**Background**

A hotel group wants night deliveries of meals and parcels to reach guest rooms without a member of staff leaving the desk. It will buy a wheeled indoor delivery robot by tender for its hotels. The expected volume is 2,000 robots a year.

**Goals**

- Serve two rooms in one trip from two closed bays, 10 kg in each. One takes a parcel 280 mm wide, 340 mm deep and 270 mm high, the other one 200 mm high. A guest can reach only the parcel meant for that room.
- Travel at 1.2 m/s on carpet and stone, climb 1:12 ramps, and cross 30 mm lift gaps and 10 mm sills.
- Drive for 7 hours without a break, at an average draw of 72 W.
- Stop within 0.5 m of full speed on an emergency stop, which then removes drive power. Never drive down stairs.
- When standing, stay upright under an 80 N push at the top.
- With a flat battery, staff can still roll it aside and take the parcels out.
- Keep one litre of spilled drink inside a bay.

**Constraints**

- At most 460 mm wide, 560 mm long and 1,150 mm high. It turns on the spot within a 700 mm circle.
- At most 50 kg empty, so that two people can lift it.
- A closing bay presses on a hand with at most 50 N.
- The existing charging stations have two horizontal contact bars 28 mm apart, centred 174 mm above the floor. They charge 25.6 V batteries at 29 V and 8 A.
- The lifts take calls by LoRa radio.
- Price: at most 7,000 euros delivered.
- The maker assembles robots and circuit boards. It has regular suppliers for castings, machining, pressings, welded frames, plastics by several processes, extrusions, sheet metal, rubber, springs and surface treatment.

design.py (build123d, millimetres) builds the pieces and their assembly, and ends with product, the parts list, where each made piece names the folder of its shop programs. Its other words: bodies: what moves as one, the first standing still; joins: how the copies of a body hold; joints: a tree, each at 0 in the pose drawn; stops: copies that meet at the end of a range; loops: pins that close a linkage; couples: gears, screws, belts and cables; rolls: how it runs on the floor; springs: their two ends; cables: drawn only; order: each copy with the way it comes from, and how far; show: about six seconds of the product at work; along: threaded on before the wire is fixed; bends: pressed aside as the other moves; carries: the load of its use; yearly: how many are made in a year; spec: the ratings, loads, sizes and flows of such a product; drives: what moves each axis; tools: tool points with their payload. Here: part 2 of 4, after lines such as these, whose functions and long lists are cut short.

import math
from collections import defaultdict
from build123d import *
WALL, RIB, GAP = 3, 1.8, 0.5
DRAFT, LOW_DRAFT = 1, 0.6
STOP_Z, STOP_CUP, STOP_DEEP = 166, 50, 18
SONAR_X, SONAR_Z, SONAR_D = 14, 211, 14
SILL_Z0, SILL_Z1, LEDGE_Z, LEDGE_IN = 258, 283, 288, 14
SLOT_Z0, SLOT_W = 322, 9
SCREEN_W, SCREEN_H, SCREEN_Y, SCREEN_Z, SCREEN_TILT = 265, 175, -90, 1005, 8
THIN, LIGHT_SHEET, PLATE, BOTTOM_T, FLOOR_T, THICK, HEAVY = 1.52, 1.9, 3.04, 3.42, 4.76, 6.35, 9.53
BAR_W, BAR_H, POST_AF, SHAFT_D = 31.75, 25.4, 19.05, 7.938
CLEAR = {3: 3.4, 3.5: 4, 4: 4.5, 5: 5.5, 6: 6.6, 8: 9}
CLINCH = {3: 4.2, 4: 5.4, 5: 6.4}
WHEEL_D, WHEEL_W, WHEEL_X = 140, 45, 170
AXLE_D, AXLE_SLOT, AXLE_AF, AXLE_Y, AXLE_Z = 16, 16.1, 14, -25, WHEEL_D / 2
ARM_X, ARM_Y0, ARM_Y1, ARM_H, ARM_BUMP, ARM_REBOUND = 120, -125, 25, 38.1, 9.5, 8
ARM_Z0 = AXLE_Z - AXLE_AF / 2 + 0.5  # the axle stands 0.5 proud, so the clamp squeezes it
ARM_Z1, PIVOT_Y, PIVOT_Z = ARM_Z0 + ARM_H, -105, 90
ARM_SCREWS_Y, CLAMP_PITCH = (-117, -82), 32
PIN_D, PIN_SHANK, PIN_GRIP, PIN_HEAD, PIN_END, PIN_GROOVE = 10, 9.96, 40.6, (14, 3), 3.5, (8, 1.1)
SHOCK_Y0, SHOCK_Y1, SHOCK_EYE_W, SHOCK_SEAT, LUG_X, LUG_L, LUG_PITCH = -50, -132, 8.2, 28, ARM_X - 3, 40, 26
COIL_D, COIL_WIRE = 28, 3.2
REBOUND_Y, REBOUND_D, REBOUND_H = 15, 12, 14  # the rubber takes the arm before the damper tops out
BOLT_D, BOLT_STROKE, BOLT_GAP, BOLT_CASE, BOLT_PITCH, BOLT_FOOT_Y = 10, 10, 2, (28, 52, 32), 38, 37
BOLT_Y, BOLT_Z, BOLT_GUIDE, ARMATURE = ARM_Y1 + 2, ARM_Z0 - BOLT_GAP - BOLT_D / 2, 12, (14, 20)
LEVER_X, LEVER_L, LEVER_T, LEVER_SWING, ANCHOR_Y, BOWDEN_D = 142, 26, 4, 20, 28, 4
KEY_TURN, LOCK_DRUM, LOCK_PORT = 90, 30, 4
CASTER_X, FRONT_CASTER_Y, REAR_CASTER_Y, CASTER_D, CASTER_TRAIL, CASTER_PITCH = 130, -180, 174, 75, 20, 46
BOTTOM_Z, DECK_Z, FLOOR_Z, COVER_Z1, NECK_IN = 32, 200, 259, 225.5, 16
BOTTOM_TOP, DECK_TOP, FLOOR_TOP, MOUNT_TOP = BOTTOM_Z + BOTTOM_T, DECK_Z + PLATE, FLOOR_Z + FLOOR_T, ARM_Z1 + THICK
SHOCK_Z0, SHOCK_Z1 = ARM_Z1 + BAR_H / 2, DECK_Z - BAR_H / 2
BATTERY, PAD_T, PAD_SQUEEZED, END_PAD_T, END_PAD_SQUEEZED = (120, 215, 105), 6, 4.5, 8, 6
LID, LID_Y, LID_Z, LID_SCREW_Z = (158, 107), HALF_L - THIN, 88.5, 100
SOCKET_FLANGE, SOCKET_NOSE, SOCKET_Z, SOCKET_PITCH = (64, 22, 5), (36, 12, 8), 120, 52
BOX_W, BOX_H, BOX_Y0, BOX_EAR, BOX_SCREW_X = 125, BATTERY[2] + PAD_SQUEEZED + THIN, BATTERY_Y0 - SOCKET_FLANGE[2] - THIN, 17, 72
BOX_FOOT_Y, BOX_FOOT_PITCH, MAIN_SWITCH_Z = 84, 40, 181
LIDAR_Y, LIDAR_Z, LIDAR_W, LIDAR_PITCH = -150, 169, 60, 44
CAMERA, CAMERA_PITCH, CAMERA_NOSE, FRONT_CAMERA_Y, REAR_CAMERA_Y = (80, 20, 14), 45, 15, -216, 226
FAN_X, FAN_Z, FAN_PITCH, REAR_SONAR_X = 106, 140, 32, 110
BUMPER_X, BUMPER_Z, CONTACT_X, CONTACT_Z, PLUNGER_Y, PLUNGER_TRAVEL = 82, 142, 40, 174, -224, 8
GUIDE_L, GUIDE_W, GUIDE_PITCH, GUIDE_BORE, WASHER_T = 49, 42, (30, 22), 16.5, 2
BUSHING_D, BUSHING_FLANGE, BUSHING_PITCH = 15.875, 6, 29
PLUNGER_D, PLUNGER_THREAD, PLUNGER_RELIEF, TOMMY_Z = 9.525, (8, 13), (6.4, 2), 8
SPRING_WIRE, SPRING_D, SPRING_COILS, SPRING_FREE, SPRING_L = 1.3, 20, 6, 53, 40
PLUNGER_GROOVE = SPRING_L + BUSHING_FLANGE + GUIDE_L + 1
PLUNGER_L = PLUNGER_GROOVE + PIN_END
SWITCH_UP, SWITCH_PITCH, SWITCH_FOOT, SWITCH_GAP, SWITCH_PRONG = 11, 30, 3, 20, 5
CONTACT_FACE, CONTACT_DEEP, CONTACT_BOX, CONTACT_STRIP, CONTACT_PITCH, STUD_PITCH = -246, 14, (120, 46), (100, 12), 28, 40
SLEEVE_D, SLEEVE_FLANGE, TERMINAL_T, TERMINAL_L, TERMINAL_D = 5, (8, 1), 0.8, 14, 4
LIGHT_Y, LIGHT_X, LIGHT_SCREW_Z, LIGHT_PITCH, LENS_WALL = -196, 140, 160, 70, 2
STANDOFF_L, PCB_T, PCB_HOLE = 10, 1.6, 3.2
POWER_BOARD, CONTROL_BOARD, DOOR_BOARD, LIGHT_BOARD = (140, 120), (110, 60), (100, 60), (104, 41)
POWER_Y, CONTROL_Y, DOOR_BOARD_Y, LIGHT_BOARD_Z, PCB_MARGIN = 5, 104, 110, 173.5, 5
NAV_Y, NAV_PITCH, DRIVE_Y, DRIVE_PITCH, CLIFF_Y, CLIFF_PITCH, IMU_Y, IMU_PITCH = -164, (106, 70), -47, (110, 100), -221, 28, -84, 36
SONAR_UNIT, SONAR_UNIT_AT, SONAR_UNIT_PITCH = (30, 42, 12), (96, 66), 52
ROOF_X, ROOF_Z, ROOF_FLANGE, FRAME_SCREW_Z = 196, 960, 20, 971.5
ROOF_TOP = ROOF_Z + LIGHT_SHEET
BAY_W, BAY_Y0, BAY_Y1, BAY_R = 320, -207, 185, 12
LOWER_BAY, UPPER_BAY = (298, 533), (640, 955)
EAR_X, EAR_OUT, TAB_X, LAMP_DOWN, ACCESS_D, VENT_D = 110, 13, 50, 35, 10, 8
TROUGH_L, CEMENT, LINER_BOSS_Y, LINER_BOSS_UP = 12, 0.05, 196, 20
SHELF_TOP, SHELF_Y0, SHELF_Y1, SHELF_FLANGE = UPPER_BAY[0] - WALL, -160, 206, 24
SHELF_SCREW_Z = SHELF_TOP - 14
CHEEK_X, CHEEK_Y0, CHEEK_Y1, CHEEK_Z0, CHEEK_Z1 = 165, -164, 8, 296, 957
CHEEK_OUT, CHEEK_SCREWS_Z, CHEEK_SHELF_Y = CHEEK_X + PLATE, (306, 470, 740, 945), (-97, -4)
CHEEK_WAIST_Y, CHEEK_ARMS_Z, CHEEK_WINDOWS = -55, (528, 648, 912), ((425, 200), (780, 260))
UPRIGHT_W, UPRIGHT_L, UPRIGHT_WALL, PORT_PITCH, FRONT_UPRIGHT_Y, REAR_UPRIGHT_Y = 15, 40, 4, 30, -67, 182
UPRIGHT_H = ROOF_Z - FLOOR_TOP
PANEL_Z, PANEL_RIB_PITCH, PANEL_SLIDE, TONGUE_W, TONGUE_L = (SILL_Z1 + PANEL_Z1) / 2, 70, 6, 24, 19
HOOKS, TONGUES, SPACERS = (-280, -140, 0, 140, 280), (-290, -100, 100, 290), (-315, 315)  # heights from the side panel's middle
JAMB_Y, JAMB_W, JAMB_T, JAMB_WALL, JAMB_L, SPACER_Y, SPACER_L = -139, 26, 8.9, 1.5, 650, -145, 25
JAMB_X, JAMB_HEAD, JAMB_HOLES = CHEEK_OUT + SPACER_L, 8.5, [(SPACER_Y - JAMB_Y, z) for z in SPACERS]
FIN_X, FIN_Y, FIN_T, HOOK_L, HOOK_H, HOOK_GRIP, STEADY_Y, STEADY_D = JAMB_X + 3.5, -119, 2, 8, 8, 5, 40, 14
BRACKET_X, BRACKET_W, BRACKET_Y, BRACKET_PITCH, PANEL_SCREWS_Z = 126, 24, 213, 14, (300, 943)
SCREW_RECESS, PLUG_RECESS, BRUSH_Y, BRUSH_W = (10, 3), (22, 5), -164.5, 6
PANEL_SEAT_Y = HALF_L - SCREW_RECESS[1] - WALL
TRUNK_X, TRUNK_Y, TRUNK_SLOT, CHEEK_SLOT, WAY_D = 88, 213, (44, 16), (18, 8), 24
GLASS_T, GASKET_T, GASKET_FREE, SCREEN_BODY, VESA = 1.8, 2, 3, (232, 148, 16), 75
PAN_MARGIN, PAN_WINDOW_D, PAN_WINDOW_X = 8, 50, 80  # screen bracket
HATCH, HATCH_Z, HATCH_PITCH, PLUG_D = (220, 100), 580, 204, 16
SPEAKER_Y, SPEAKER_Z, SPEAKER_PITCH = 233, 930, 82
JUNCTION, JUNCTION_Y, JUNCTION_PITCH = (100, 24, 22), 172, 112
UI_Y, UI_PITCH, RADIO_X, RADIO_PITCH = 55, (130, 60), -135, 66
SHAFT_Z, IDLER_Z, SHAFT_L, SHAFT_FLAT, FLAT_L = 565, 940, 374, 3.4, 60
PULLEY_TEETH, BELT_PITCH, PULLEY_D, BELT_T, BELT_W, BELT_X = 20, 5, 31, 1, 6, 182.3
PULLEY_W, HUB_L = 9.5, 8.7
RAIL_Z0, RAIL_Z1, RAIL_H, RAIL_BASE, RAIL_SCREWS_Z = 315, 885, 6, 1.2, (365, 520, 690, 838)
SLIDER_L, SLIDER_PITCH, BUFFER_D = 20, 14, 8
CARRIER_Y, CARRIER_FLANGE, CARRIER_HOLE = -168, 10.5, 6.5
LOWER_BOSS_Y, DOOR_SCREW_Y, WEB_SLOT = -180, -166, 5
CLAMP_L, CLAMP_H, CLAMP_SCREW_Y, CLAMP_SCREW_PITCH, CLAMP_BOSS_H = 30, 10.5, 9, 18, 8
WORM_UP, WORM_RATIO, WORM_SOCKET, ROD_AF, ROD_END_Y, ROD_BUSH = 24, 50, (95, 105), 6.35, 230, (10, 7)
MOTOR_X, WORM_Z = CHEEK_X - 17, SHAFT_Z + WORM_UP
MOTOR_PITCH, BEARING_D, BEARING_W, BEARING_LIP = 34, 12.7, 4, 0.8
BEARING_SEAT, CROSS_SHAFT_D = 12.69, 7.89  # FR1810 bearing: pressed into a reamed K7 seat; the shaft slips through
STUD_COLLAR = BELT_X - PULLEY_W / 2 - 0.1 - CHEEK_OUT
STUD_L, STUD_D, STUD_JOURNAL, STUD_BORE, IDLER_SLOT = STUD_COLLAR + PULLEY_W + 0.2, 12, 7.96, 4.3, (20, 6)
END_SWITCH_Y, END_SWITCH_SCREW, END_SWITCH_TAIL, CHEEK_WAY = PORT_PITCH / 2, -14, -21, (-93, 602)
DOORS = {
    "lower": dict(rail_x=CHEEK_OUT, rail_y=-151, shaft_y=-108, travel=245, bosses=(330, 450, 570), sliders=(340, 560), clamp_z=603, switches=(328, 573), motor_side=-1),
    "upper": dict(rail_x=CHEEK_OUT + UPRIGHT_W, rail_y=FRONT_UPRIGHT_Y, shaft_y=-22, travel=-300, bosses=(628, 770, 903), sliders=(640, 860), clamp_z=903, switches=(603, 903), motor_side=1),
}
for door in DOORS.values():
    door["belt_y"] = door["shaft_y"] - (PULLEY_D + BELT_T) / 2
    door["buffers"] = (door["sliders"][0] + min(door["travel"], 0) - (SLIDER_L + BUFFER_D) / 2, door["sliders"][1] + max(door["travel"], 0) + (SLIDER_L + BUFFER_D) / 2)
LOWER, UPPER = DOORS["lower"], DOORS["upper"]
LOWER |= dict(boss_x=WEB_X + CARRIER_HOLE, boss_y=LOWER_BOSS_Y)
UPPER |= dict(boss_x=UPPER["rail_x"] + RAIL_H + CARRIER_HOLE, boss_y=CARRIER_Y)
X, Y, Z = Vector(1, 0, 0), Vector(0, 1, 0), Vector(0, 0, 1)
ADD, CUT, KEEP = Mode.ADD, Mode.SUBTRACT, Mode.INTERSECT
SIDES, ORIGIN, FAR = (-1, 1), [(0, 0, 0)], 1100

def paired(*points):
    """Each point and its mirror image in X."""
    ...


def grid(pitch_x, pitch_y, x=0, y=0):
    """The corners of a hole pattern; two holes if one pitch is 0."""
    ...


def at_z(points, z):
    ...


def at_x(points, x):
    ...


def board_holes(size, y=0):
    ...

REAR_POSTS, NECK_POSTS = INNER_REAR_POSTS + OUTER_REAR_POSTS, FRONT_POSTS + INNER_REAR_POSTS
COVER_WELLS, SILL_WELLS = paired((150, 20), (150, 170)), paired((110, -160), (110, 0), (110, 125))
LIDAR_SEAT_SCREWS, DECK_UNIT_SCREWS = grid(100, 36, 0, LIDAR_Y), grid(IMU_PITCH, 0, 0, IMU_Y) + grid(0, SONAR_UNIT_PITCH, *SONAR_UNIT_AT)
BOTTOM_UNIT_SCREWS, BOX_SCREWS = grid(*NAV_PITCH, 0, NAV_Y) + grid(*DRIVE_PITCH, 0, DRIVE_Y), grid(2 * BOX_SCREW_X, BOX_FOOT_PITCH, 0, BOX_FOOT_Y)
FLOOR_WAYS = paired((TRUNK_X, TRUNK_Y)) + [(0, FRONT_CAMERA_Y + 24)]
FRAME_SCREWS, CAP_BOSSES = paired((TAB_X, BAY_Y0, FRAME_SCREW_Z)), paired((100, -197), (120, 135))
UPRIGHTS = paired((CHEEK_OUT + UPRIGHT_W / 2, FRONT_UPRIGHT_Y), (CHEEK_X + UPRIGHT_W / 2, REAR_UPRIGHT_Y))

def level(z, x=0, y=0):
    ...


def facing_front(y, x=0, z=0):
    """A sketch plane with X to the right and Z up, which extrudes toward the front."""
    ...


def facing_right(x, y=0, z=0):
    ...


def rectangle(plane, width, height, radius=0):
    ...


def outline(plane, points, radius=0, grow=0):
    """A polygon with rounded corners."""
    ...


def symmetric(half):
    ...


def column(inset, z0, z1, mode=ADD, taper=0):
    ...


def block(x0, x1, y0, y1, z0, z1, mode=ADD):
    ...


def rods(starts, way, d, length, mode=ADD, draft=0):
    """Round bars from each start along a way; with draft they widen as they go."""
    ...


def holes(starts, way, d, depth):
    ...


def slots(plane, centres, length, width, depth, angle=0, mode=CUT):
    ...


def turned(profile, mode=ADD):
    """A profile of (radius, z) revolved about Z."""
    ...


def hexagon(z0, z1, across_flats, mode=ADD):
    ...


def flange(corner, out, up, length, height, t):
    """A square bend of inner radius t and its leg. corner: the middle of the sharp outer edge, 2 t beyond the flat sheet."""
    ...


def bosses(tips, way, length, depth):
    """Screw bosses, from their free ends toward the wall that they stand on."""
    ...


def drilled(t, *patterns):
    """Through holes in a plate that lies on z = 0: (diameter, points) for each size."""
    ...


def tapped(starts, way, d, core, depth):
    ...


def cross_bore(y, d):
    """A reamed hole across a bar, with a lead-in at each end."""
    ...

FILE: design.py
def make_rocker_arm():
    """Origin: at the pivot's height, at the robot's mid-length."""
    with BuildPart() as arm:
        z0, z1 = ARM_Z0 - PIVOT_Z, ARM_Z1 - PIVOT_Z
        block(-BAR_W / 2, BAR_W / 2, ARM_Y0, ARM_Y1, z0, z1)
        block(-BAR_W, BAR_W, AXLE_Y - AXLE_SLOT / 2, AXLE_Y + AXLE_SLOT / 2, z0, AXLE_Z + AXLE_AF / 2 - PIVOT_Z, CUT)
        cross_bore(PIVOT_Y, PIN_D + 2)
        tapped(at_z(grid(0, CLAMP_PITCH, 0, AXLE_Y), z0), Z, 6, 5, 12)
        tapped([(0, y, z1) for y in ARM_SCREWS_Y], -Z, 6, 5, 12)
        tapped(at_z(grid(0, LUG_PITCH, 0, SHOCK_Y0), z1), -Z, 5, 4.2, 12)
    return arm.part


def make_arm_plate():
    """Carries the front caster and its cliff sensor; the left one lies the other way up. Origin: on the arm's centre line."""
    with BuildPart() as plate:
        x, half, nose, shoulder, tail = CASTER_X - ARM_X, BAR_W / 2, CLIFF_Y - 9, FRONT_CASTER_Y + 33, ARM_SCREWS_Y[1] + 10
        points = [(x - 33, nose), (x + 33, nose), (x + 33, shoulder), (half, ARM_Y0 - 5), (half, tail), (-half, tail), (-half, ARM_Y0 - 5), (x - 33, shoulder)]
        extrude(outline(Plane.XY, points, 6), HEAVY)
        drilled(HEAVY, (5, grid(CASTER_PITCH, CASTER_PITCH, x, FRONT_CASTER_Y)), (3, grid(CLIFF_PITCH, 0, x, CLIFF_Y)))
        drilled(HEAVY, (CLEAR[6], [(0, y) for y in ARM_SCREWS_Y]))
    return plate.part


def make_axle_clamp():
    with BuildPart() as clamp:
        extrude(rectangle(Plane.XY, 30, CLAMP_PITCH + 20, 4), HEAVY)
        drilled(HEAVY, (CLEAR[6], grid(0, CLAMP_PITCH)))
    return clamp.part


def make_damper_lug():
    """Its screws lie off centre, so that the damper stands clear of the tyre."""
    with BuildPart() as lug:
        Box(BAR_W, LUG_L, BAR_H)
        cross_bore(0, PIN_D)
        holes(at_z(grid(0, LUG_PITCH, ARM_X - LUG_X), BAR_H / 2), -Z, CLEAR[5], BAR_H)
    return lug.part


def make_pivot_pin():
    with BuildPart() as pin:
        r, head, end = PIN_SHANK / 2, PIN_HEAD[0] / 2, PIN_GRIP + PIN_END
        turned([(0, -PIN_HEAD[1]), (head, -PIN_HEAD[1]), (head, 0), (r, 0), (r, end - 0.8), (r - 0.8, end), (0, end)])
        clip_groove(PIN_GRIP, *PIN_GROOVE)
    return pin.part


def clip_groove(z, d, width):
    """For a DIN 6799 clip."""
    turned([(d / 2, z), (d, z), (d, z + width), (d / 2, z + width)], CUT)


def make_battery_box():
    """A tunnel that the pack slides into from behind, onto the socket in its front wall. z = 0 is the top of the bottom plate."""
    with BuildPart() as box:
        y0, y1 = BOX_Y0 + 2 * THIN, LID_Y - 2 * THIN
        half, socket_z, screw_z = BOX_W / 2, SOCKET_Z - BOTTOM_TOP, LID_SCREW_Z - BOTTOM_TOP
        block(2 * THIN - half, half - 2 * THIN, y0, y1, BOX_H - THIN, BOX_H)
        flange((0, BOX_Y0, BOX_H), -Y, -Z, BOX_W - 12, 42, THIN)
        for side in SIDES:
            flange((side * half, (y0 + y1) / 2 + 1, BOX_H), X * side, -Z, y1 - y0 - 2, BOX_H - 2 * THIN, THIN)
            flange((side * (half - THIN), BOX_FOOT_Y, 0), -Z, X * side, BOX_FOOT_PITCH + 16, BOX_EAR, THIN)
            flange((side * (half - THIN), LID_Y, screw_z), Y, X * side, 40, BOX_EAR, THIN)
        extrude(rectangle(facing_front(BOX_Y0 + THIN, 0, socket_z), SOCKET_NOSE[0] + 1, SOCKET_NOSE[1] + 1, 2), THIN, mode=CUT)
        holes(paired((SOCKET_PITCH / 2, BOX_Y0, socket_z)), Y, CLEAR[3], THIN)
        holes(paired((BOX_SCREW_X, LID_Y, screw_z)), -Y, CLINCH[4], THIN)
        drilled(THIN, (CLEAR[4], BOX_SCREWS))
    return box.part


def make_battery_lid():
    """Lies flush in the base's rear shell."""
    with BuildPart() as lid:
        extrude(rectangle(Plane.XY, *LID, 6), THIN)
        drilled(THIN, (CLEAR[4], paired((BOX_SCREW_X, LID_SCREW_Z - LID_Z))))
    return lid.part


def make_battery_pad():
    with BuildPart() as pad:
        extrude(rectangle(Plane.XY, 15, 120, 3), PAD_T)
    return pad.part


def make_end_pad():
    with BuildPart() as pad:
        extrude(rectangle(Plane.XY, 100, 70, 5), END_PAD_T)
    return pad.part


def make_lidar_seat():
    """A hat section under the deck. Origin: under the lidar."""
    with BuildPart() as seat:
        half, rise, length = LIDAR_W / 2 + 7, DECK_Z - LIDAR_Z + THIN, LIDAR_W
        block(-half + 2 * THIN, half - 2 * THIN, -length / 2, length / 2, 0, THIN)
        for side in SIDES:
            flange((side * half, 0, 0), X * side, Z, length, rise - 2 * THIN, THIN)
            flange((side * (half - THIN), 0, rise), Z, X * side, length, 23, THIN)
        drilled(rise, (CLEAR[3], grid(LIDAR_PITCH, LIDAR_PITCH)), (CLEAR[4], [(x, y - LIDAR_Y) for x, y in LIDAR_SEAT_SCREWS]))
    return seat.part


def plunger_guide(axis_z):
    """Hangs from the deck, with the ball bushing's flange on one leg and the optical switch on the other. Origin: the middle of its back."""
    with BuildPart() as guide:
        drop = DECK_Z - axis_z
        block(-GUIDE_W / 2, GUIDE_W / 2, -GUIDE_L / 2 + 2 * PLATE, GUIDE_L / 2 - 2 * PLATE, -PLATE, 0)
        for side in SIDES:
            flange((0, side * GUIDE_L / 2, 0), Y * side, -Z, GUIDE_W, drop + 14, PLATE)
        chamfer(guide.edges().filter_by(Axis.Y).group_by(Axis.Z)[0], 6)
        holes([(0, -GUIDE_L / 2, -drop)], Y, GUIDE_BORE, GUIDE_L)
        holes(paired((BUSHING_PITCH / 2, -GUIDE_L / 2, -drop)), Y, 4, PLATE)
        holes(paired((SWITCH_PITCH / 2, GUIDE_L / 2, SWITCH_UP - drop)), -Y, 3, PLATE)
        holes(at_z(grid(*GUIDE_PITCH), 0), -Z, CLEAR[4], PLATE)
    return guide.part


def make_plunger_guide():
    return plunger_guide(BUMPER_Z)


def make_contact_guide():
    return plunger_guide(CONTACT_Z)


def make_plunger():
    with BuildPart() as plunger:
        r, thread, tip, neck, relief = PLUNGER_D / 2, PLUNGER_THREAD[0] / 2, -PLUNGER_THREAD[1], PLUNGER_RELIEF[0] / 2, -PLUNGER_RELIEF[1]
        threaded_end = [(0, tip), (thread - 0.8, tip), (thread, tip + 0.8), (thread, relief), (neck, relief), (neck, 0)]
        turned(threaded_end + [(r, 0), (r, PLUNGER_L - 0.8), (r - 0.8, PLUNGER_L), (0, PLUNGER_L)])
        clip_groove(PLUNGER_GROOVE, *PIN_GROOVE)
        holes([(-r, 0, TOMMY_Z)], X, 3, 2 * r)  # for a tommy bar
    return plunger.part


def make_plunger_spring():
    return ring(SPRING_D, SPRING_D - 2 * SPRING_WIRE, SPRING_L)


# ======== Body frame and door drives


def upright_screws():
    return [p for x, y in UPRIGHTS for p in grid(0, PORT_PITCH, x, y)]


def make_floor_plate():
    with BuildPart() as plate:
        column(5, 0, FLOOR_T)
        drilled(FLOOR_T, (CLEAR[8], NECK_POSTS), (CLEAR[5], upright_screws()), (4, SILL_WELLS), (CLEAR[3.5], grid(CAMERA_PITCH, 0, 0, FRONT_CAMERA_Y)))
        slots(Plane.XY, FLOOR_WAYS, *TRUNK_SLOT, FLOOR_T)
    return plate.part


def upright_profile():
    """A 15 x 40 extrusion with a screw port at each edge, tapped M5 from both ends."""
    with BuildSketch() as section:
        RectangleRounded(UPRIGHT_W, UPRIGHT_L, 1)
        RectangleRounded(UPRIGHT_W - 2 * UPRIGHT_WALL, 20, 1, mode=CUT)
        with Locations(*grid(0, PORT_PITCH)):
            Circle(2.1, mode=CUT)
    return section.sketch


def upright():
    extrude(upright_profile(), UPRIGHT_H)
    for z, way in ((0, Z), (UPRIGHT_H, -Z)):
        holes(at_z(grid(0, PORT_PITCH), z), way, 5, 16)


def front_upright_threads():
    small = [(0, z) for z in RAIL_SCREWS_Z + UPPER["buffers"]] + [(END_SWITCH_Y, z + END_SWITCH_SCREW) for z in UPPER["switches"]]
    return {d: [(-UPRIGHT_W / 2, y, z - FLOOR_TOP) for y, z in points] for d, points in ((3, small), (4, [(0, z) for z in CHEEK_SCREWS_Z]))}


def make_front_upright():
    """Its cross holes go right through, so that it serves on either side."""
    with BuildPart() as bar:
        upright()
        for d, points in front_upright_threads().items():
            holes(points, X, d, UPRIGHT_W)
    return bar.part


def rear_upright_threads():
    return [(-UPRIGHT_W / 2, 0, PANEL_Z + z - FLOOR_TOP) for z in TONGUES]


def make_rear_upright():
    with BuildPart() as bar:
        upright()
        holes([(-UPRIGHT_W / 2, 0, SHELF_SCREW_Z - FLOOR_TOP)], X, CLEAR[4], UPRIGHT_W)
        holes(rear_upright_threads(), X, 4, UPRIGHT_W)
    return bar.part


def jamb_profile():
    """A flat tube with a fin behind it. x = 0 is its inner face."""
    with BuildSketch() as section:
        with Locations((JAMB_T / 2, 0)):
            RectangleRounded(JAMB_T, JAMB_W, 1)
            RectangleRounded(JAMB_T - 2 * JAMB_WALL, JAMB_W - 2 * JAMB_WALL, 0.5, mode=CUT)
        with Locations((FIN_X - JAMB_X, FIN_Y - JAMB_Y)):
            RectangleRounded(FIN_T, FIN_Y - JAMB_Y - JAMB_W / 2 + 1, 0.5, align=(Align.MIN, Align.MAX))
    return section.sketch


def make_jamb():
    """Bridges the upper carrier's whole run, and holds the side panel's front edge off it. Origin: at mid-height."""
    with BuildPart() as bar:
        extrude(jamb_profile(), JAMB_L / 2, both=True)
        holes(at_x(JAMB_HOLES, 0), X, CLEAR[4], JAMB_WALL)
        holes(at_x(JAMB_HOLES, JAMB_T), -X, JAMB_HEAD, JAMB_WALL)
    return bar.part


def make_sill_bracket():
    """The lower liner is screwed to its tall leg, and the rear panel to its short one. Origin: between its screws, on the sill."""
    with BuildPart() as bracket:
        y0, y1 = LINER_BOSS_Y - BRACKET_Y, PANEL_SEAT_Y - BRACKET_Y
        block(-BRACKET_W / 2, BRACKET_W / 2, y0 + 2 * THIN, y1 - 2 * THIN, 0, THIN)
        for y, out, z, d in ((y0, -Y, LOWER_BAY[0] + LINER_BOSS_UP, CLEAR[3.5]), (y1, Y, PANEL_SCREWS_Z[0], CLINCH[4])):
            flange((0, y, 0), out, Z, BRACKET_W, z - LEDGE_Z + 8, THIN)
            holes([(0, y, z - LEDGE_Z)], -out, d, THIN)
        drilled(THIN, (CLEAR[4], grid(0, BRACKET_PITCH)))
    return bracket.part


def make_cheek():
    """Carries the door drives. Drawn flat: X is the robot's Y, and Y its height."""
    with BuildPart() as cheek:
        waist, (z0, z1, z2) = CHEEK_WAIST_Y, CHEEK_ARMS_Z
        arms = [(waist, z0), (CHEEK_Y1, z0), (CHEEK_Y1, z1), (waist, z1), (waist, z2), (CHEEK_Y1, z2)]  # for the upper door's shaft and idler
        extrude(outline(Plane.XY, [(CHEEK_Y0, CHEEK_Z0), (waist, CHEEK_Z0), *arms, (CHEEK_Y1, CHEEK_Z1), (CHEEK_Y0, CHEEK_Z1)], 5), PLATE)
        drilled(PLATE, (4, [(SPACER_Y, PANEL_Z + z) for z in SPACERS]))
        small = [(LOWER["rail_y"], z) for z in RAIL_SCREWS_Z + LOWER["buffers"]] + [(LOWER["rail_y"] + END_SWITCH_Y, z + END_SWITCH_SCREW) for z in LOWER["switches"]]
        drilled(PLATE, (3, small), (CLEAR[4], [(FRONT_UPRIGHT_Y, z) for z in CHEEK_SCREWS_Z] + [(y, SHELF_SCREW_Z) for y in CHEEK_SHELF_Y]))
        for door in DOORS.values():
            y = door["shaft_y"]
            drilled(PLATE, (BEARING_SEAT, [(y, SHAFT_Z)]), (CLEAR[4], grid(MOTOR_PITCH, MOTOR_PITCH, y, SHAFT_Z)))
            slots(Plane.XY, [(y, IDLER_Z)], *IDLER_SLOT, PLATE, 90)  # tensions the belt
        for z, length in CHEEK_WINDOWS:
            slots(Plane.XY, [(LOWER["shaft_y"], z)], length, 40, PLATE, 90)
        slots(Plane.XY, [CHEEK_WAY], *CHEEK_SLOT, PLATE, 90)  # end switch leads
    return cheek.part


def make_shelf():
    """At the rear its middle is turned up for the upper liner, and two ears hang down for the winding rods. Origin: on its top face."""
    with BuildPart() as shelf:
        t, drop = LIGHT_SHEET, SHELF_TOP - WORM_Z
        half, middle, notch, boss_z = CHEEK_X - 2 * t, (SHELF_Y0 + SHELF_Y1) / 2, TAB_X + 14, WALL + LINER_BOSS_UP
        block(-half, half, SHELF_Y0 + 2 * t, SHELF_Y1 - 2 * t, -t, 0)
        block(-notch, notch, LINER_BOSS_Y - t, FAR, -t, 0, CUT)
        flange((0, SHELF_Y0, 0), -Y, -Z, 2 * half - 6, 16, t)
        flange((0, LINER_BOSS_Y + t, -t), Y, Z, 2 * notch - 8, boss_z + 10, t)
        for side in SIDES:
            flange((side * (half - 3 + notch) / 2, SHELF_Y1, 0), Y, -Z, half - 3 - notch, drop + 12, t)
            flange((side * CHEEK_X, middle, 0), X * side, -Z, SHELF_Y1 - SHELF_Y0 - 4 * t - 6, SHELF_FLANGE, t)
            holes([(side * CHEEK_X, y, SHELF_SCREW_Z - SHELF_TOP) for y in (*CHEEK_SHELF_Y, REAR_UPRIGHT_Y)], X * -side, CLINCH[4], t)
        block(14 - MOTOR_X, MOTOR_X - 14, LINER_BOSS_Y, FAR, -FAR, -16, CUT)
        holes(paired((MOTOR_X, SHELF_Y1, -drop)), -Y, ROD_BUSH[0] + 0.3, t)
        holes(paired((TAB_X, LINER_BOSS_Y, boss_z)), Y, CLEAR[3.5], t)
        holes(at_z(board_holes(DOOR_BOARD, DOOR_BOARD_Y) + grid(JUNCTION_PITCH, 0, 0, JUNCTION_Y), 0), -Z, CLINCH[3], t)
    return shelf.part


def make_roof_plate():
    with BuildPart() as roof:
        t = LIGHT_SHEET
        x, y0, y1 = ROOF_X - 2 * t, BAY_Y0 + 2 * t, PANEL_SEAT_Y - 2 * t
        extrude(outline(Plane.XY, symmetric([(160, y0), (160, -166), (x, -166), (x, 195), (170, 225), (140, y1)])), t)
        for side in SIDES:
            flange((side * ROOF_X, 0, 0), X * side, Z, 320, ROOF_FLANGE, t)
        flange((0, BAY_Y0, 0), -Y, Z, 150, ROOF_FLANGE, t)
        holes(paired((TAB_X, BAY_Y0, FRAME_SCREW_Z - ROOF_Z)), Y, CLINCH[4], t)
        flange((0, PANEL_SEAT_Y, t), Y, -Z, 2 * BRACKET_X + BRACKET_W, ROOF_TOP - PANEL_SCREWS_Z[1] + 8, t)
        block(BRACKET_W / 2 - BRACKET_X, BRACKET_X - BRACKET_W / 2, y1, FAR, -FAR, -11, CUT)  # clears the speaker
        holes(paired((BRACKET_X, PANEL_SEAT_Y, PANEL_SCREWS_Z[1] - ROOF_Z)), -Y, CLINCH[4], t)
        drilled(t, (CLEAR[5], upright_screws()), (CLEAR[3.5], CAP_BOSSES), (CLINCH[3], grid(*UI_PITCH, 0, UI_Y) + grid(0, RADIO_PITCH, RADIO_X, UI_Y)))
        slots(Plane.XY, paired((TRUNK_X, TRUNK_Y)), *TRUNK_SLOT, t)
    return roof.part


def make_screen_bracket():
    """A pan, screwed to the screen's VESA 75 holes; its four rims press the cap's ledge against the gasket all round."""
    with BuildPart() as bracket:
        width, length, depth = SCREEN_BODY
        x, y, rim = width / 2 + PAN_MARGIN, length / 2 + PAN_MARGIN, THIN + depth - GASKET_T - WALL
        extrude(rectangle(Plane.XY, 2 * x - 4 * THIN, 2 * y - 4 * THIN), THIN)
        for side in SIDES:
            flange((side * x, 0, 0), X * side, Z, length, rim, THIN)
            flange((0, side * y, 0), Y * side, Z, width, rim, THIN)
        drilled(THIN, (CLEAR[4], grid(VESA, VESA)), (PAN_WINDOW_D, [(0, 0), *paired((PAN_WINDOW_X, 0))]))
    return bracket.part


def make_screen_gasket():
    """Soft closed-cell EPDM foam, ASTM D1056 2A0."""
    with BuildPart() as gasket:
        extrude(rectangle(Plane.XY, SCREEN_W - 2, SCREEN_H - 2, 4), GASKET_FREE)
        extrude(rectangle(Plane.XY, SCREEN_W - 20, SCREEN_H - 20, 2), GASKET_FREE, mode=CUT)
    return gasket.part


def slider_screws(door):
    return [p for z in door["sliders"] for p in grid(0, SLIDER_PITCH, door["rail_y"], z)]


def clamp_screws(door):
    return grid(0, CLAMP_SCREW_PITCH, door["belt_y"] + CLAMP_SCREW_Y, door["clamp_z"])


def carrier_web(door, front, side):
    """Sliders and belt clamp are screwed to it. x = 0 is its inner face."""
    z0, back, reach = door["bosses"][0] - 12, door["rail_y"] + 7, door["belt_y"] + CLAMP_SCREW_Y + 6
    arm, top = door["clamp_z"] - CLAMP_L / 2, max(door["bosses"][-1] + 8, door["clamp_z"] + CLAMP_L / 2)
    flag = [(back + 13, z0), (back + 13, z0 + 16), (back, z0 + 16)] if door is LOWER else [(back, z0)]  # trips the end switches
    extrude(outline(Plane.YZ, [(front, z0), *flag, (back, arm), (reach, arm), (reach, top), (front, top)]), side * THIN)
    holes(at_x(slider_screws(door), 0), X * side, CLEAR[3], THIN)
    holes(at_x(clamp_screws(door), 0), X * side, 2.5 if door is LOWER else CLEAR[3.5], THIN)


def door_flange(door, side, z0, z1):
    """The door's bosses are screwed to it."""
    flange((0, door["boss_y"], (z0 + z1) / 2), -Y, X * side, z1 - z0, CARRIER_FLANGE, THIN)
    holes([(side * CARRIER_HOLE, door["boss_y"], z) for z in door["bosses"]], Y, CLEAR[3.5], THIN)


def make_lower_carrier():
    """Flat, so that it serves on either side."""
    with BuildPart() as plate:
        carrier_web(LOWER, DOOR_SCREW_Y - 4, 1)
        holes([(0, DOOR_SCREW_Y, z) for z in LOWER["bosses"]], X, CLEAR[3.5], THIN)
    return plate.part


def make_door_bracket():
    """An angle on each edge of the lower door, which is screwed to its carrier from the side. The left one stands on its head."""
    with BuildPart() as angle:
        z0, z1 = LOWER["bosses"][0] - 8, LOWER["bosses"][-1] + 8
        block(0, THIN, LOWER_BOSS_Y + 2 * THIN, DOOR_SCREW_Y + 5, z0, z1)
        door_flange(LOWER, 1, z0, z1)
        holes([(0, DOOR_SCREW_Y, z) for z in LOWER["bosses"]], X, CLINCH[3], THIN)
    return angle.part


def upper_carrier(side):
    with BuildPart() as angle:
        carrier_web(UPPER, CARRIER_Y + 2 * THIN, side)
        door_flange(UPPER, side, UPPER["bosses"][0] - 12, UPPER["bosses"][-1] + 8)
        slots(Plane.YZ, [(-114, 700), (-114, 840)], 120, 60, side * THIN, 90)
    return angle.part


def make_upper_left_carrier():
    return upper_carrier(-1)


def make_upper_right_carrier():
    return upper_carrier(1)


def winding_rod(door):
    """Brings the worm's shaft out to the rear panel, where a 1/4 inch nut driver winds a dead door."""
    with BuildPart() as bar:
        hexagon(0, ROD_END_Y - door["shaft_y"] - WORM_SOCKET[0], ROD_AF)
    return bar.part

def make_long_winding_rod():
    return winding_rod(LOWER)


def make_short_winding_rod():
    return winding_rod(UPPER)


def make_belt_clamp():
    """The belt runs along X, and is pushed in between a plain jaw and one with T5 teeth."""
    with BuildPart() as clamp:
        extrude(rectangle(level(0, 0, 5), CLAMP_L, 17, 1), 2.5, taper=DRAFT)
        for y, thick in ((-1.8, 2.5), (2.05, 3)):
            extrude(rectangle(level(2.5, 0, y), CLAMP_L - 2, thick), CLAMP_H - 2.5, taper=LOW_DRAFT)
        for k in range(-2, 3):
            extrude(rectangle(Plane((k * BELT_PITCH, 1, CLAMP_H), X, -Z), 2.6, 1.8), CLAMP_H - 2.5, taper=LOW_DRAFT, mode=CUT)
        bosses(at_z(grid(CLAMP_SCREW_PITCH, 0, 0, CLAMP_SCREW_Y), CLAMP_BOSS_H), -Z, CLAMP_BOSS_H - 1, CLAMP_BOSS_H)
    return clamp.part


def make_cross_shaft():
    with BuildPart() as shaft:
        rods([(-SHAFT_L / 2, 0, 0)], X, CROSS_SHAFT_D, SHAFT_L)
        for side in SIDES:
            block(side * SHAFT_L, side * (SHAFT_L / 2 - FLAT_L), -SHAFT_D, SHAFT_D, SHAFT_FLAT, SHAFT_D, CUT)
    return shaft.part


def make_idler_stud():
    """A screw from outside draws it against the cheek, into a nut that slides in the cheek's slot."""
    with BuildPart() as stud:
        r = STUD_JOURNAL / 2
        turned([(0, 0), (STUD_D / 2, 0), (STUD_D / 2, STUD_COLLAR), (r, STUD_COLLAR), (r, STUD_L - 0.6), (r - 0.6, STUD_L), (0, STUD_L)])
        holes(ORIGIN, Z, STUD_BORE, STUD_L)
    return stud.part


def circuit_board(size, points):
    with BuildPart() as board:
        extrude(rectangle(Plane.XY, *size), PCB_T)
        drilled(PCB_T, (PCB_HOLE, points))
    return board.part


def make_power_board():
    return circuit_board(POWER_BOARD, board_holes(POWER_BOARD))


def make_control_board():
    return circuit_board(CONTROL_BOARD, board_holes(CONTROL_BOARD))


def make_door_board():
    return circuit_board(DOOR_BOARD, board_holes(DOOR_BOARD))


def make_light_board():
    return circuit_board(LIGHT_BOARD, grid(LIGHT_PITCH, 0, 0, LIGHT_SCREW_Z - LIGHT_BOARD_Z))


# ======== Bought units, to their catalogue outlines


def ring(outer, bore, length, z=0):
    with BuildPart() as part:
        rods([(0, 0, z)], Z, outer, length)
        holes([(0, 0, z)], Z, bore, length)
    return part.part


def spun(profile):
    with BuildPart() as part:
        turned(profile)
    return part.part


def make_hub_stator():
    """Origin: the wheel's middle; Z points outward along the axle, and Y up. A yoke takes the release cable's sheath from either side."""
    with BuildPart() as stator:
        seat, lever = ARM_X + BAR_W / 2 - WHEEL_X, LEVER_X - WHEEL_X
        turned([(4, seat - 36), (AXLE_D / 2, seat - 36), (AXLE_D / 2, -11), (48, -11), (48, 11), (AXLE_D / 2, 11), (AXLE_D / 2, 19), (4, 19)])
        yoke = lever - LEVER_T / 2 - 0.1
        extrude(outline(level(yoke), symmetric([(10, -12), (ANCHOR_Y, LEVER_L - 4), (ANCHOR_Y, LEVER_L + 4)])), -3)
        rods([(0, 0, lever + LEVER_T / 2 + 0.1)], Z, 24, 2.5)
        for side in SIDES:
            block(side * ANCHOR_Y, side * (ANCHOR_Y - 4), LEVER_L - 4, LEVER_L + 4, yoke, lever + 4)
            block(-AXLE_D, AXLE_D, side * AXLE_AF / 2, side * AXLE_D, seat - 36, seat, CUT)
        holes([(-ANCHOR_Y, LEVER_L, lever)], X, BOWDEN_D, 2 * ANCHOR_Y)
        holes([(0, 0, seat)], Z, 8, -seat)
    return stator.part


def make_brake_lever():
    """Part of the hub motor: turned either way, its ball ramp lifts the spring brake."""
    with BuildPart() as lever:
        z = LEVER_X - WHEEL_X - LEVER_T / 2
        rods([(0, 0, z)], Z, 24, LEVER_T)
        block(-4, 4, 0, LEVER_L + 4, z, z + LEVER_T)
        holes([(0, 0, z)], Z, AXLE_D + 0.06, LEVER_T)
    return lever.part


def make_hub_rotor():
    half, r = WHEEL_W / 2, AXLE_D / 2 + 0.03
    inside = [(0, 19.5), (r, 19.5), (r, 11.1), (18, 11.1), (18, 16), (48.5, 16), (48.5, -16), (18, -16), (18, -11.1), (r, -11.1)]
    return spun(inside + [(r, -half), (22, -half), (26, 2 - half), (57, 2 - half), (57, half - 2), (26, half - 2), (22, half), (0, half)])


def make_tyre():
    with BuildPart() as tyre:
        Cylinder(WHEEL_D / 2, WHEEL_W)
        fillet(tyre.edges().filter_by(GeomType.CIRCLE), 7)
        Cylinder(57, WHEEL_W, mode=CUT)
        for z in (-8, 6):
            clip_groove(z, WHEEL_D - 4, 2)
    return tyre.part


def make_caster_plate():
    """Origin of all three caster parts: on the floor, under the swivel."""
    with BuildPart() as plate:
        extrude(rectangle(level(ARM_Z1), 60, 60, 6), -5)
        rods([(0, 0, ARM_Z1)], -Z, 44, 14)
        holes([(0, 0, ARM_Z1 - 14)], Z, 12.06, 6)
        holes([(0, 0, ARM_Z1 - 8)], Z, 20.2, 4)
        holes(at_z(grid(CASTER_PITCH, CASTER_PITCH), ARM_Z1), -Z, CLEAR[5], 5)
    return plate.part


def make_caster_fork():
    with BuildPart() as fork:
        race = ARM_Z1 - 14
        turned([(0, race - 6), (20, race - 6), (20, race), (6, race), (6, race + 6.1), (10, race + 6.1), (10, race + 9.5), (0, race + 9.5)])
        extrude(outline(Plane.YZ, [(-16, race - 2), (CASTER_TRAIL - 12, 26), (CASTER_TRAIL + 16, 26), (18, race - 2)], 4), 6, both=True)
        holes([(-6, CASTER_TRAIL, CASTER_D / 2)], X, 8.06, 12)
    return fork.part


def make_caster_wheel():
    with BuildPart() as wheel:
        for side in SIDES:
            rods([(side * 6.2, CASTER_TRAIL, CASTER_D / 2)], X * side, CASTER_D, 15)
        fillet(wheel.edges().filter_by(GeomType.CIRCLE), 4)
        rods([(-7, CASTER_TRAIL, CASTER_D / 2)], X, 8, 14)
    return wheel.part


def damper_length(swing):
    """From eye to eye, with the arm swung by that angle."""
    eye = Vector(0, SHOCK_Y0, SHOCK_Z0) - Vector(0, PIVOT_Y, PIVOT_Z)
    return (Vector(0, SHOCK_Y1 - PIVOT_Y, SHOCK_Z1 - PIVOT_Z) - eye.rotate(Axis.X, swing)).length


SHOCK_L = damper_length(0)
SHOCK_IN, SHOCK_OUT = SHOCK_L - damper_length(ARM_BUMP) + 0.1, damper_length(-ARM_REBOUND) - SHOCK_L + 0.1


def damper_eye(z, toward):
    rods([(-SHOCK_EYE_W / 2, 0, z)], X, 18, SHOCK_EYE_W)
    block(-SHOCK_EYE_W / 2, SHOCK_EYE_W / 2, -6, 6, z, z + toward * SHOCK_SEAT)
    rods([(0, 0, z + toward * SHOCK_SEAT)], Z * -toward, 29, 3)
    holes([(-SHOCK_EYE_W / 2, 0, z)], X, PIN_D + 0.02, SHOCK_EYE_W)


def make_damper_rod():
    """Origin of the damper's parts: its lower eye. The collar on the rod is its bump rubber."""
    with BuildPart() as rod:
        damper_eye(0, 1)
        bump, piston = 44 - SHOCK_IN, 48 + SHOCK_OUT
        turned([(0, SHOCK_SEAT), (9, SHOCK_SEAT), (9, bump), (4, bump), (4, piston), (7, piston), (7, piston + 6), (0, piston + 6)])
    return rod.part


def make_damper_body():
    with BuildPart() as body:
        damper_eye(SHOCK_L, -1)
        top = SHOCK_L - SHOCK_SEAT
        turned([(4.03, 44), (9.5, 44), (9.5, top), (7.03, top), (7.03, 48), (4.03, 48)])
    return body.part


def make_damper_spring():
    return ring(COIL_D, COIL_D - 2 * COIL_WIRE, SHOCK_L - 2 * SHOCK_SEAT)


def make_bolt_case():
    """Origin of both parts of the solenoid bolt: under the middle of the case's nose."""
    with BuildPart() as case:
        (width, length, height), z = BOLT_CASE, BOLT_Z - BOTTOM_TOP
        extrude(rectangle(level(0, 0, length / 2), width, length, 2), height)
        extrude(rectangle(level(0, 0, BOLT_FOOT_Y), BOLT_PITCH + 10, 18, 2), 2)
        drilled(2, (CLEAR[4], grid(BOLT_PITCH, 0, 0, BOLT_FOOT_Y)))
        holes([(0, 0, z)], Y, BOLT_D + 0.06, BOLT_GUIDE)
        holes([(0, BOLT_GUIDE, z)], Y, ARMATURE[0] + 0.06, ARMATURE[1] + BOLT_STROKE)
    return case.part


def make_arm_bolt():
    with BuildPart() as bolt:
        z = BOLT_Z - BOTTOM_TOP
        rods([(0, BOLT_GUIDE, z)], -Y, BOLT_D, BOLT_GUIDE + BOLT_STROKE)
        chamfer(bolt.edges().sort_by(Axis.Y)[0], 1)
        rods([(0, BOLT_GUIDE, z)], Y, *ARMATURE)
    return bolt.part


def bush(bore, length):
    """A flanged polymer bush, 0.05 over its H7 seat: the flange stands on z = 0."""
    r = bore / 2
    return spun([(r, -length), (r + 0.7, -length), (r + 1.025, 0.5 - length), (r + 1.025, 0), (r + 3.5, 0), (r + 3.5, 1), (r, 1)])


def make_pivot_bush():
    return bush(PIN_D, 10)


def make_plunger_bush():
    """A linear ball bushing, which rolls however far off centre the bumper is pushed. Its flange stands on z = 0."""
    with BuildPart() as bushing:
        slots(Plane.XY, [(0, 0)], 40, 24, BUSHING_FLANGE, mode=ADD)
        rods(ORIGIN, -Z, BUSHING_D, GUIDE_L + 1)
        holes([(0, 0, BUSHING_FLANGE)], -Z, PLUNGER_D + 0.04, BUSHING_FLANGE + GUIDE_L + 1)
        drilled(BUSHING_FLANGE, (CLEAR[4], grid(BUSHING_PITCH, 0)))
    return bushing.part


def make_plunger_buffer():
    return ring(15, PLUNGER_D - 0.2, SPRING_L - PLUNGER_TRAVEL)


def buffer(d, height, stud):
    return spun([(0, -stud), (1.5, -stud), (1.5, 0), (d / 2, 0), (d / 2, height), (0, height)])


def make_rebound_buffer():
    return buffer(REBOUND_D, REBOUND_H, 4)


def make_door_buffer():
    return buffer(BUFFER_D, 4, 5)


def boxed_unit(size, pitch, d, *sockets):
    """A cased unit on a 2 mm foot plate. sockets: the ways that its plug sockets face."""
    with BuildPart() as unit:
        extrude(rectangle(Plane.XY, *size[:2], 2), size[2])
        extrude(rectangle(Plane.XY, pitch[0] + 2.5 * d, pitch[1] + 2.5 * d, 2), 2)
        drilled(2, (d, grid(*pitch)))
        for socket in sockets:
            face = Plane((socket.X * size[0] / 2, socket.Y * size[1] / 2, size[2] * 0.6), Z.cross(socket), -socket)
            extrude(rectangle(face, 0.7 * min(size[:2]), 0.5 * size[2]), 3, mode=CUT)
    return unit.part


def make_battery():
    """Origin: under the middle of its front face."""
    with BuildPart() as pack:
        width, length, height = BATTERY
        extrude(rectangle(level(0, 0, length / 2), width, length, 5), height)
        chamfer(pack.edges().group_by(Axis.Z)[-1], 3)
        extrude(rectangle(facing_front(0, 0, SOCKET_Z - BOTTOM_TOP), SOCKET_NOSE[0] + 1, SOCKET_NOSE[1] + 1, 2), -SOCKET_NOSE[2] - 1, mode=CUT)
        slots(facing_front(length), [(0, 85)], 80, 18, 15)  # hand hold
        extrude(rectangle(facing_front(length, 40, 20), 20, 6), 4, mode=CUT)  # blade fuse
    return pack.part


def make_battery_socket():
    """Origin: the back of its flange."""
    with BuildPart() as socket:
        extrude(rectangle(level(-6), *SOCKET_NOSE[:2], 2), 6 + SOCKET_FLANGE[2] + SOCKET_NOSE[2])
        chamfer(socket.edges().group_by(Axis.Z)[-1], 1.5)
        extrude(rectangle(Plane.XY, *SOCKET_FLANGE[:2], 3), SOCKET_FLANGE[2])
        drilled(SOCKET_FLANGE[2], (3, grid(SOCKET_PITCH, 0)))
    return socket.part


def lock_body():
    turned([(0, -36), (10.5, -36), (10.5, -14), (11, -14), (11, 0), (14, 0), (13, 2), (0, 2)])


def keyway():
    slots(level(2), [(0, 0)], 10, 2.5, -10, 90)


def make_main_switch():
    with BuildPart() as switch:
        lock_body()
        keyway()
    return switch.part


def make_release_lock():
    with BuildPart() as lock:
        lock_body()
        turned([(0, -LOCK_DRUM), (8.6, -LOCK_DRUM), (8.6, -21.9), (7.03, -21.9), (7.03, 2), (0, 2)], CUT)
        with Locations((0, 0, -LOCK_DRUM)):
            Cylinder(8, 3.2, arc_size=2 * KEY_TURN, align=(Align.CENTER, Align.MIN, Align.MAX), mode=CUT)
        holes(paired((LOCK_PORT, -LOCK_PORT, -LOCK_DRUM)), -Z, BOWDEN_D, 6)
    return lock.part


def make_release_barrel():
    """Its drum winds in both cables, and the dog under it ends the quarter turn."""
    with BuildPart() as barrel:
        turned([(0, -LOCK_DRUM), (8.5, -LOCK_DRUM), (8.5, -22), (7, -22), (7, 2), (0, 2)])
        block(0, 5, 0, 5, -LOCK_DRUM - 3, -LOCK_DRUM)
        keyway()
    return barrel.part


def make_trunk_socket():
    with BuildPart() as socket:
        add(boxed_unit(JUNCTION, (JUNCTION_PITCH, 0), CLEAR[3]))
        extrude(rectangle(level(JUNCTION[2]), JUNCTION[0] - 6, JUNCTION[1] - 6), -3, mode=CUT)
    return socket.part


def make_sonar_controller():
    with BuildPart() as controller:
        add(boxed_unit(SONAR_UNIT, (0, SONAR_UNIT_PITCH), CLEAR[3]))
        extrude(rectangle(level(SONAR_UNIT[2]), 10, SONAR_UNIT[1] - 4), -3, mode=CUT)
    return controller.part


def grommet(length, width, t):
    """Lines a slot in a plate that lies on z = 0."""
    with BuildPart() as lining:
        slots(Plane.XY, [(0, 0)], length, width, t, mode=ADD)
        for z in (-1, t):
            slots(level(z), [(0, 0)], length + 3, width + 3, 1, mode=ADD)
        slots(level(-1), [(0, 0)], length - 3, width - 3, t + 2)
    return lining.part


def make_floor_grommet():
    return grommet(*TRUNK_SLOT, FLOOR_T)


def make_roof_grommet():
    return grommet(*TRUNK_SLOT, LIGHT_SHEET)


def make_cheek_grommet():
    return grommet(*CHEEK_SLOT, PLATE)


def make_deck_grommet():
    r = WAY_D / 2
    return spun([(r - 2, -1), (r + 1.5, -1), (r + 1.5, 0), (r, 0), (r, PLATE), (r + 1.5, PLATE), (r + 1.5, PLATE + 1), (r - 2, PLATE + 1)])


def make_blanking_plug():
    r = PLUG_D / 2
    return spun([(0, 1.2), (r + 1, 1.2), (r + 2, 0), (r + 0.25, 0), (r + 0.25, -WALL), (r + 0.8, -WALL), (r - 0.5, -WALL - 2.5), (0, -WALL - 2.5)])


def make_cable_saddle():
    with BuildPart() as saddle:
        extrude(rectangle(facing_front(5, 0, 6.5), 44, 13, 2), 10)
        extrude(rectangle(facing_front(5, 0, 7), 40, 6, 1.5), 10, mode=CUT)
    return saddle.part


def make_servo_drive():
    return boxed_unit((97, 130, 30), DRIVE_PITCH, CLEAR[4], -X, X)


def make_navigation_computer():
    with BuildPart() as computer:
        add(boxed_unit((94, 96, 44), NAV_PITCH, CLEAR[4], -Y))
        for k in range(-5, 6):
            block(8 * k - 2, 8 * k + 2, -48, 48, 40, 44, CUT)
    return computer.part


def make_screen_computer():
    return boxed_unit((120, 80, 18), UI_PITCH, CLEAR[3], Y)


def make_lift_radio():
    return boxed_unit((36, 56, 14), (0, RADIO_PITCH), CLEAR[3], X)


def make_inertial_unit():
    return boxed_unit((26, 24, 12), (IMU_PITCH, 0), CLEAR[3], Y)


def make_cliff_sensor():
    return boxed_unit((20, 16, 14), (CLIFF_PITCH, 0), CLEAR[3])


def make_speaker():
    with BuildPart() as speaker:
        add(boxed_unit((70, 30, 10), (SPEAKER_PITCH, 0), CLEAR[3.5]))
        extrude(rectangle(Plane.XY, 70, 30, 2), -8)
        slots(level(-8), [(0, 0)], 60, 24, 3)
    return speaker.part


def make_antenna():
    with BuildPart() as antenna:
        extrude(rectangle(Plane.XY, 60, 14, 1), 1)
    return antenna.part


def make_lidar():
    with BuildPart() as lidar:
        extrude(rectangle(Plane.XY, LIDAR_W, LIDAR_W, 6), 46)
        turned([(0, 46), (27, 46), (27, 58), (24, 78), (22, 80), (0, 80)])
        drilled(6, (3, grid(LIDAR_PITCH, LIDAR_PITCH)))
    return lidar.part


def make_depth_camera():
    """Looks along Y. Origin: between its two screws."""
    with BuildPart() as camera:
        width, depth, height = CAMERA
        extrude(rectangle(facing_front(CAMERA_NOSE, 0, height / 2), width, height, 3), depth)
        holes([(x, CAMERA_NOSE, height / 2) for x in (-28, -10, 10, 28)], -Y, 6, 1)
        drilled(6, (3, grid(CAMERA_PITCH, 0)))
    return camera.part


def make_sonar():
    return spun([(0, -9), (5, -9), (5, -0.3), (0, -0.3)])


def make_sonar_sleeve():
    return spun([(4.85, 0), (SONAR_D / 2 + 0.05, 0), (SONAR_D / 2 + 0.05, -10), (8.5, -10), (8.5, -11.5), (3, -11.5), (3, -9), (4.85, -9)])


def make_stop_button():
    return spun([(0, -36), (10.5, -36), (10.5, -14), (11, -14), (11, 0), (14, 0), (14, 2), (10, 2), (10, 6), (15, 6), (15, 11), (13, 13), (7, 14), (0, 14)])


def make_stop_ring():
    return spun([(11.1, 0), (24.5, 0), (24.5, STOP_DEEP), (22.5, STOP_DEEP), (19, 1.5), (11.1, 1.5)])


def panel_nut(d):
    with BuildPart() as nut:
        hexagon(0, 4, d + 5)
        holes(ORIGIN, Z, d, 4)
    return nut.part


def make_stop_nut():
    return panel_nut(22)


def make_button_nut():
    return panel_nut(16)


def make_button():
    return spun([(0, -26), (7, -26), (7, -14), (8, -14), (8, 0), (9.5, 0), (9, 1.5), (6, 1.5), (6, 2.5), (0, 2.5)])


def make_service_port():
    with BuildPart() as port:
        add(make_button())
        slots(level(2.5), [(0, 0)], 8.4, 2.6, -7)  # USB-C
    return port.part


def make_fan():
    with BuildPart() as fan:
        extrude(rectangle(Plane.XY, 40, 40, 3), 10)
        drilled(10, (37, [(0, 0)]), (CLEAR[3.5], grid(FAN_PITCH, FAN_PITCH)))
        rods(ORIGIN, Z, 18, 10)
        block(-19, 19, -1.5, 1.5, 8, 10)
        with Locations((0, 0, 4)), PolarLocations(13, 7):
            Box(9.5, 8, 0.8, rotation=(35, 0, 0))
    return fan.part


def make_optical_switch():
    """A fork whose beam the plunger's end breaks. Origin: on the plunger's axis."""
    with BuildPart() as switch:
        gap, fork, foot = SWITCH_GAP / 2, SWITCH_GAP / 2 + SWITCH_PRONG, SWITCH_PITCH / 2 + 4
        block(-fork, fork, -4, SWITCH_UP - 4, 0, 10)
        block(-foot, foot, SWITCH_UP - 4, SWITCH_UP + 5, 0, SWITCH_FOOT)
        block(-gap, gap, -4, gap, 0, 10, CUT)
        drilled(SWITCH_FOOT, (CLEAR[3], grid(SWITCH_PITCH, 0, 0, SWITCH_UP)))
    return switch.part


def make_charging_contact():
    with BuildPart() as strip:
        slots(Plane.XY, [(0, 0)], *CONTACT_STRIP, THIN, mode=ADD)
        drilled(THIN, (3, grid(STUD_PITCH, 0)))
    return strip.part


def make_contact_sleeve():
    """Stands on the strip and takes the nut's load, so that no plastic lies in the joint. Origin: on the strip's back."""
    r, rim, top = SLEEVE_D / 2, SLEEVE_FLANGE[0] / 2, WALL + SLEEVE_FLANGE[1]
    return spun([(1.6, 0), (r, 0), (r, WALL), (rim, WALL), (rim, top), (1.6, top)])


def make_ring_terminal():
    """Its lead leaves along X."""
    with BuildPart() as terminal:
        rods(ORIGIN, Z, 7, TERMINAL_T)
        block(0, 8, -1.5, 1.5, 0, TERMINAL_T)
        rods([(TERMINAL_L, 0, TERMINAL_T / 2 + TERMINAL_D / 2)], -X, TERMINAL_D, 8)
        holes(ORIGIN, Z, 3.2, TERMINAL_T)
    return terminal.part


def make_screen():
    """Origin: the middle of the glass."""
    with BuildPart() as screen:
        extrude(rectangle(Plane.XY, SCREEN_W, SCREEN_H, 4), -GLASS_T)
        extrude(rectangle(level(-GLASS_T), *SCREEN_BODY[:2], 2), -SCREEN_BODY[2])
        add(make_display(), mode=CUT)
        holes(at_z(grid(VESA, VESA), -GLASS_T - SCREEN_BODY[2]), Z, 4, 8)
    return screen.part


def make_display():
    with BuildPart() as display:
        extrude(rectangle(Plane.XY, 217, 136), -4)
    return display.part


def make_bay_lamp():
    with BuildPart() as lamp:
        slots(Plane.XY, [(0, 0)], 2 * TRUNK_X + 30, 14, 5, mode=ADD)
    return lamp.part


def make_brush_strip():
    """Its backing is stuck inside the side panel; its pile shuts the slot behind the carrier's flange."""
    with BuildPart() as strip:
        half = (UPPER["bosses"][-1] - SLOT_Z0) / 2 + 15
        block(-half, half, 0, BRUSH_W, 0, 0.6)
        block(-half, half, 2, 5, 0, 9)
    return strip.part


def make_rail():
    """Z points away from its seat, and Y is the height above the floor."""
    with BuildPart() as rail:
        block(-8.5, 8.5, RAIL_Z0, RAIL_Z1, 0, RAIL_H - 0.5)
        block(-7.3, 7.3, RAIL_Z0, RAIL_Z1, RAIL_BASE, 4.5, CUT)
        block(-5, 5, RAIL_Z0, RAIL_Z1, RAIL_BASE, RAIL_H, CUT)
        drilled(RAIL_BASE, (CLEAR[3], [(0, z) for z in sorted({*RAIL_SCREWS_Z, *LOWER["buffers"], *UPPER["buffers"]})]))
    return rail.part


def make_slider():
    with BuildPart() as slider:
        half = SLIDER_L / 2
        block(-7.22, 7.22, -half, half, RAIL_BASE + 0.06, 4.44)
        block(-4.8, 4.8, -half, half, 4, RAIL_H)
        block(-3.1, 3.1, -half, half, 0, 3, CUT)
        drilled(RAIL_H, (3, grid(0, SLIDER_PITCH)))
    return slider.part


def make_end_switch():
    with BuildPart() as switch:
        block(-4, 4, END_SWITCH_TAIL, 4, 0, 5)
        holes([(0, END_SWITCH_SCREW, SWITCH_FOOT)], Z, 6.2, 2)
        drilled(SWITCH_FOOT, (CLEAR[3], [(0, END_SWITCH_SCREW)]))
    return switch.part


def toothed_wheel():
    """Twenty T5 teeth between two flanges, about z = 0."""
    half = PULLEY_W / 2
    Cylinder(PULLEY_D / 2, PULLEY_W)
    with PolarLocations(PULLEY_D / 2, PULLEY_TEETH):
        Box(2.6, 2.4, PULLEY_W, mode=CUT)
    rods([(0, 0, -half), (0, 0, half - 1)], Z, 36, 1)


def make_pulley():
    with BuildPart() as pulley:
        toothed_wheel()
        rods([(0, 0, -PULLEY_W / 2)], -Z, 20, HUB_L - 0.7)
        rods([(0, 0, -PULLEY_W / 2)], -Z, 9.4, HUB_L)
        holes([(0, 0, PULLEY_W / 2)], -Z, SHAFT_D + 0.02, PULLEY_W + HUB_L)
        holes([(0, 0, -PULLEY_W / 2 - 4)], Y, 4, 10)
    return pulley.part


def make_idler():
    with BuildPart() as idler:
        toothed_wheel()
        Cylinder(4, PULLEY_W, mode=CUT)
    return idler.part


def make_belt():
    with BuildPart() as belt:
        span = IDLER_Z - SHAFT_Z
        for d, mode in ((PULLEY_D + 2 * BELT_T, ADD), (PULLEY_D, CUT)):
            slots(level(-BELT_W / 2), [(0, span / 2)], span + d, d, BELT_W, 90, mode)
    return belt.part


def make_bearing_outer():
    r = BEARING_D / 2
    return spun([(5.2, BEARING_LIP - BEARING_W), (r, BEARING_LIP - BEARING_W), (r, 0), (r + 0.6, 0), (r + 0.6, BEARING_LIP), (5.2, BEARING_LIP), (5.2, -0.5), (5.7, -0.5), (5.7, -1.9), (5.2, -1.9)])


def make_bearing_inner():
    r = SHAFT_D / 2
    return spun([(r, BEARING_LIP - BEARING_W), (4.9, BEARING_LIP - BEARING_W), (4.9, -1.88), (5.68, -1.88), (5.68, -0.52), (4.9, -0.52), (4.9, BEARING_LIP), (r, BEARING_LIP)])


def make_gearmotor():
    """Origin: the middle of its hollow output, which lies along X. Either face can be screwed on."""
    with BuildPart() as case:
        extrude(rectangle(facing_right(0, 0, 8), 46, 60, 5), 17, both=True)
        rods([(0, 23, WORM_UP)], Y, 31, 57)
        rods([(0, 80, WORM_UP)], Y, 28, 12)  # Hall encoder
        holes([(0, -19, WORM_UP)], Y, 6.06, WORM_SOCKET[1] + 19)
        holes([(0, -10.1, WORM_UP)], Y, 15.6, 20.2)
        holes([(-17, 0, 0)], X, 14.06, 34)
        holes([(-5.1, 0, 0)], X, 33, 10.2)
        for side in SIDES:
            holes(at_x(grid(MOTOR_PITCH, MOTOR_PITCH), side * 17), X * -side, 4, 8)
    return case.part


def make_gearmotor_worm():
    """The motor's shaft with its worm. It ends in a 1/4 inch hexagon socket (ISO 1173)."""
    with BuildPart() as shaft:
        floor, mouth = WORM_SOCKET
        rods([(0, -18, WORM_UP)], Y, 6, floor + 18)
        rods([(0, -10, WORM_UP)], Y, 15, 20)
        rods([(0, mouth, WORM_UP)], -Y, 11, mouth - floor + 2)
        with BuildSketch(facing_front(mouth, 0, WORM_UP)):
            RegularPolygon(ROD_AF / 2 + 0.03, 6, major_radius=False)
        extrude(amount=mouth - floor, mode=CUT)
        rods([(0, mouth - 1, WORM_UP)], Y, 6, 1, CUT, 45)
    return shaft.part


def make_rod_bush():
    """Its flange stands under z = 0, ahead of the shelf's ear, and keeps the rod in its socket."""
    with BuildPart() as sleeve:
        r, length = ROD_BUSH[0] / 2, ROD_BUSH[1]
        turned([(0, -1.5), (r + 2.5, -1.5), (r + 2.5, 0), (r, 0), (r, length - 0.8), (r - 0.8, length), (0, length)])
        hexagon(-1.5, length, ROD_AF - 0.05, CUT)
    return sleeve.part


def make_gearmotor_output():
    with BuildPart() as output:
        rods([(-16, 0, 0)], X, 14, 32)
        rods([(-5, 0, 0)], X, 32, 10)
        holes([(-16, 0, 0)], X, SHAFT_D + 0.04, 32)
        block(-16, 16, -4, 4, SHAFT_FLAT + 0.02, 5)
    return output.part


# ======== Standard parts

BUTTON_HEADS = {3: (5.7, 1.65, 2), 4: (7.6, 2.2, 2.5), 5: (9.5, 2.75, 3), 6: (10.5, 3.3, 4), 8: (14, 4.4, 5)}


def button_screw(d, length):
    head, height, key = BUTTON_HEADS[d]
    with BuildPart() as screw:
        turned([(0, -length), (0.38 * d, -length), (d / 2, 0.12 * d - length), (d / 2, 0), (head / 2, 0), (head / 2, 0.2 * height), (0.41 * head, 0.65 * height), (0.65 * key, height), (0, height)])
        hexagon(0.3 * height, height, key, CUT)
    return screw.part
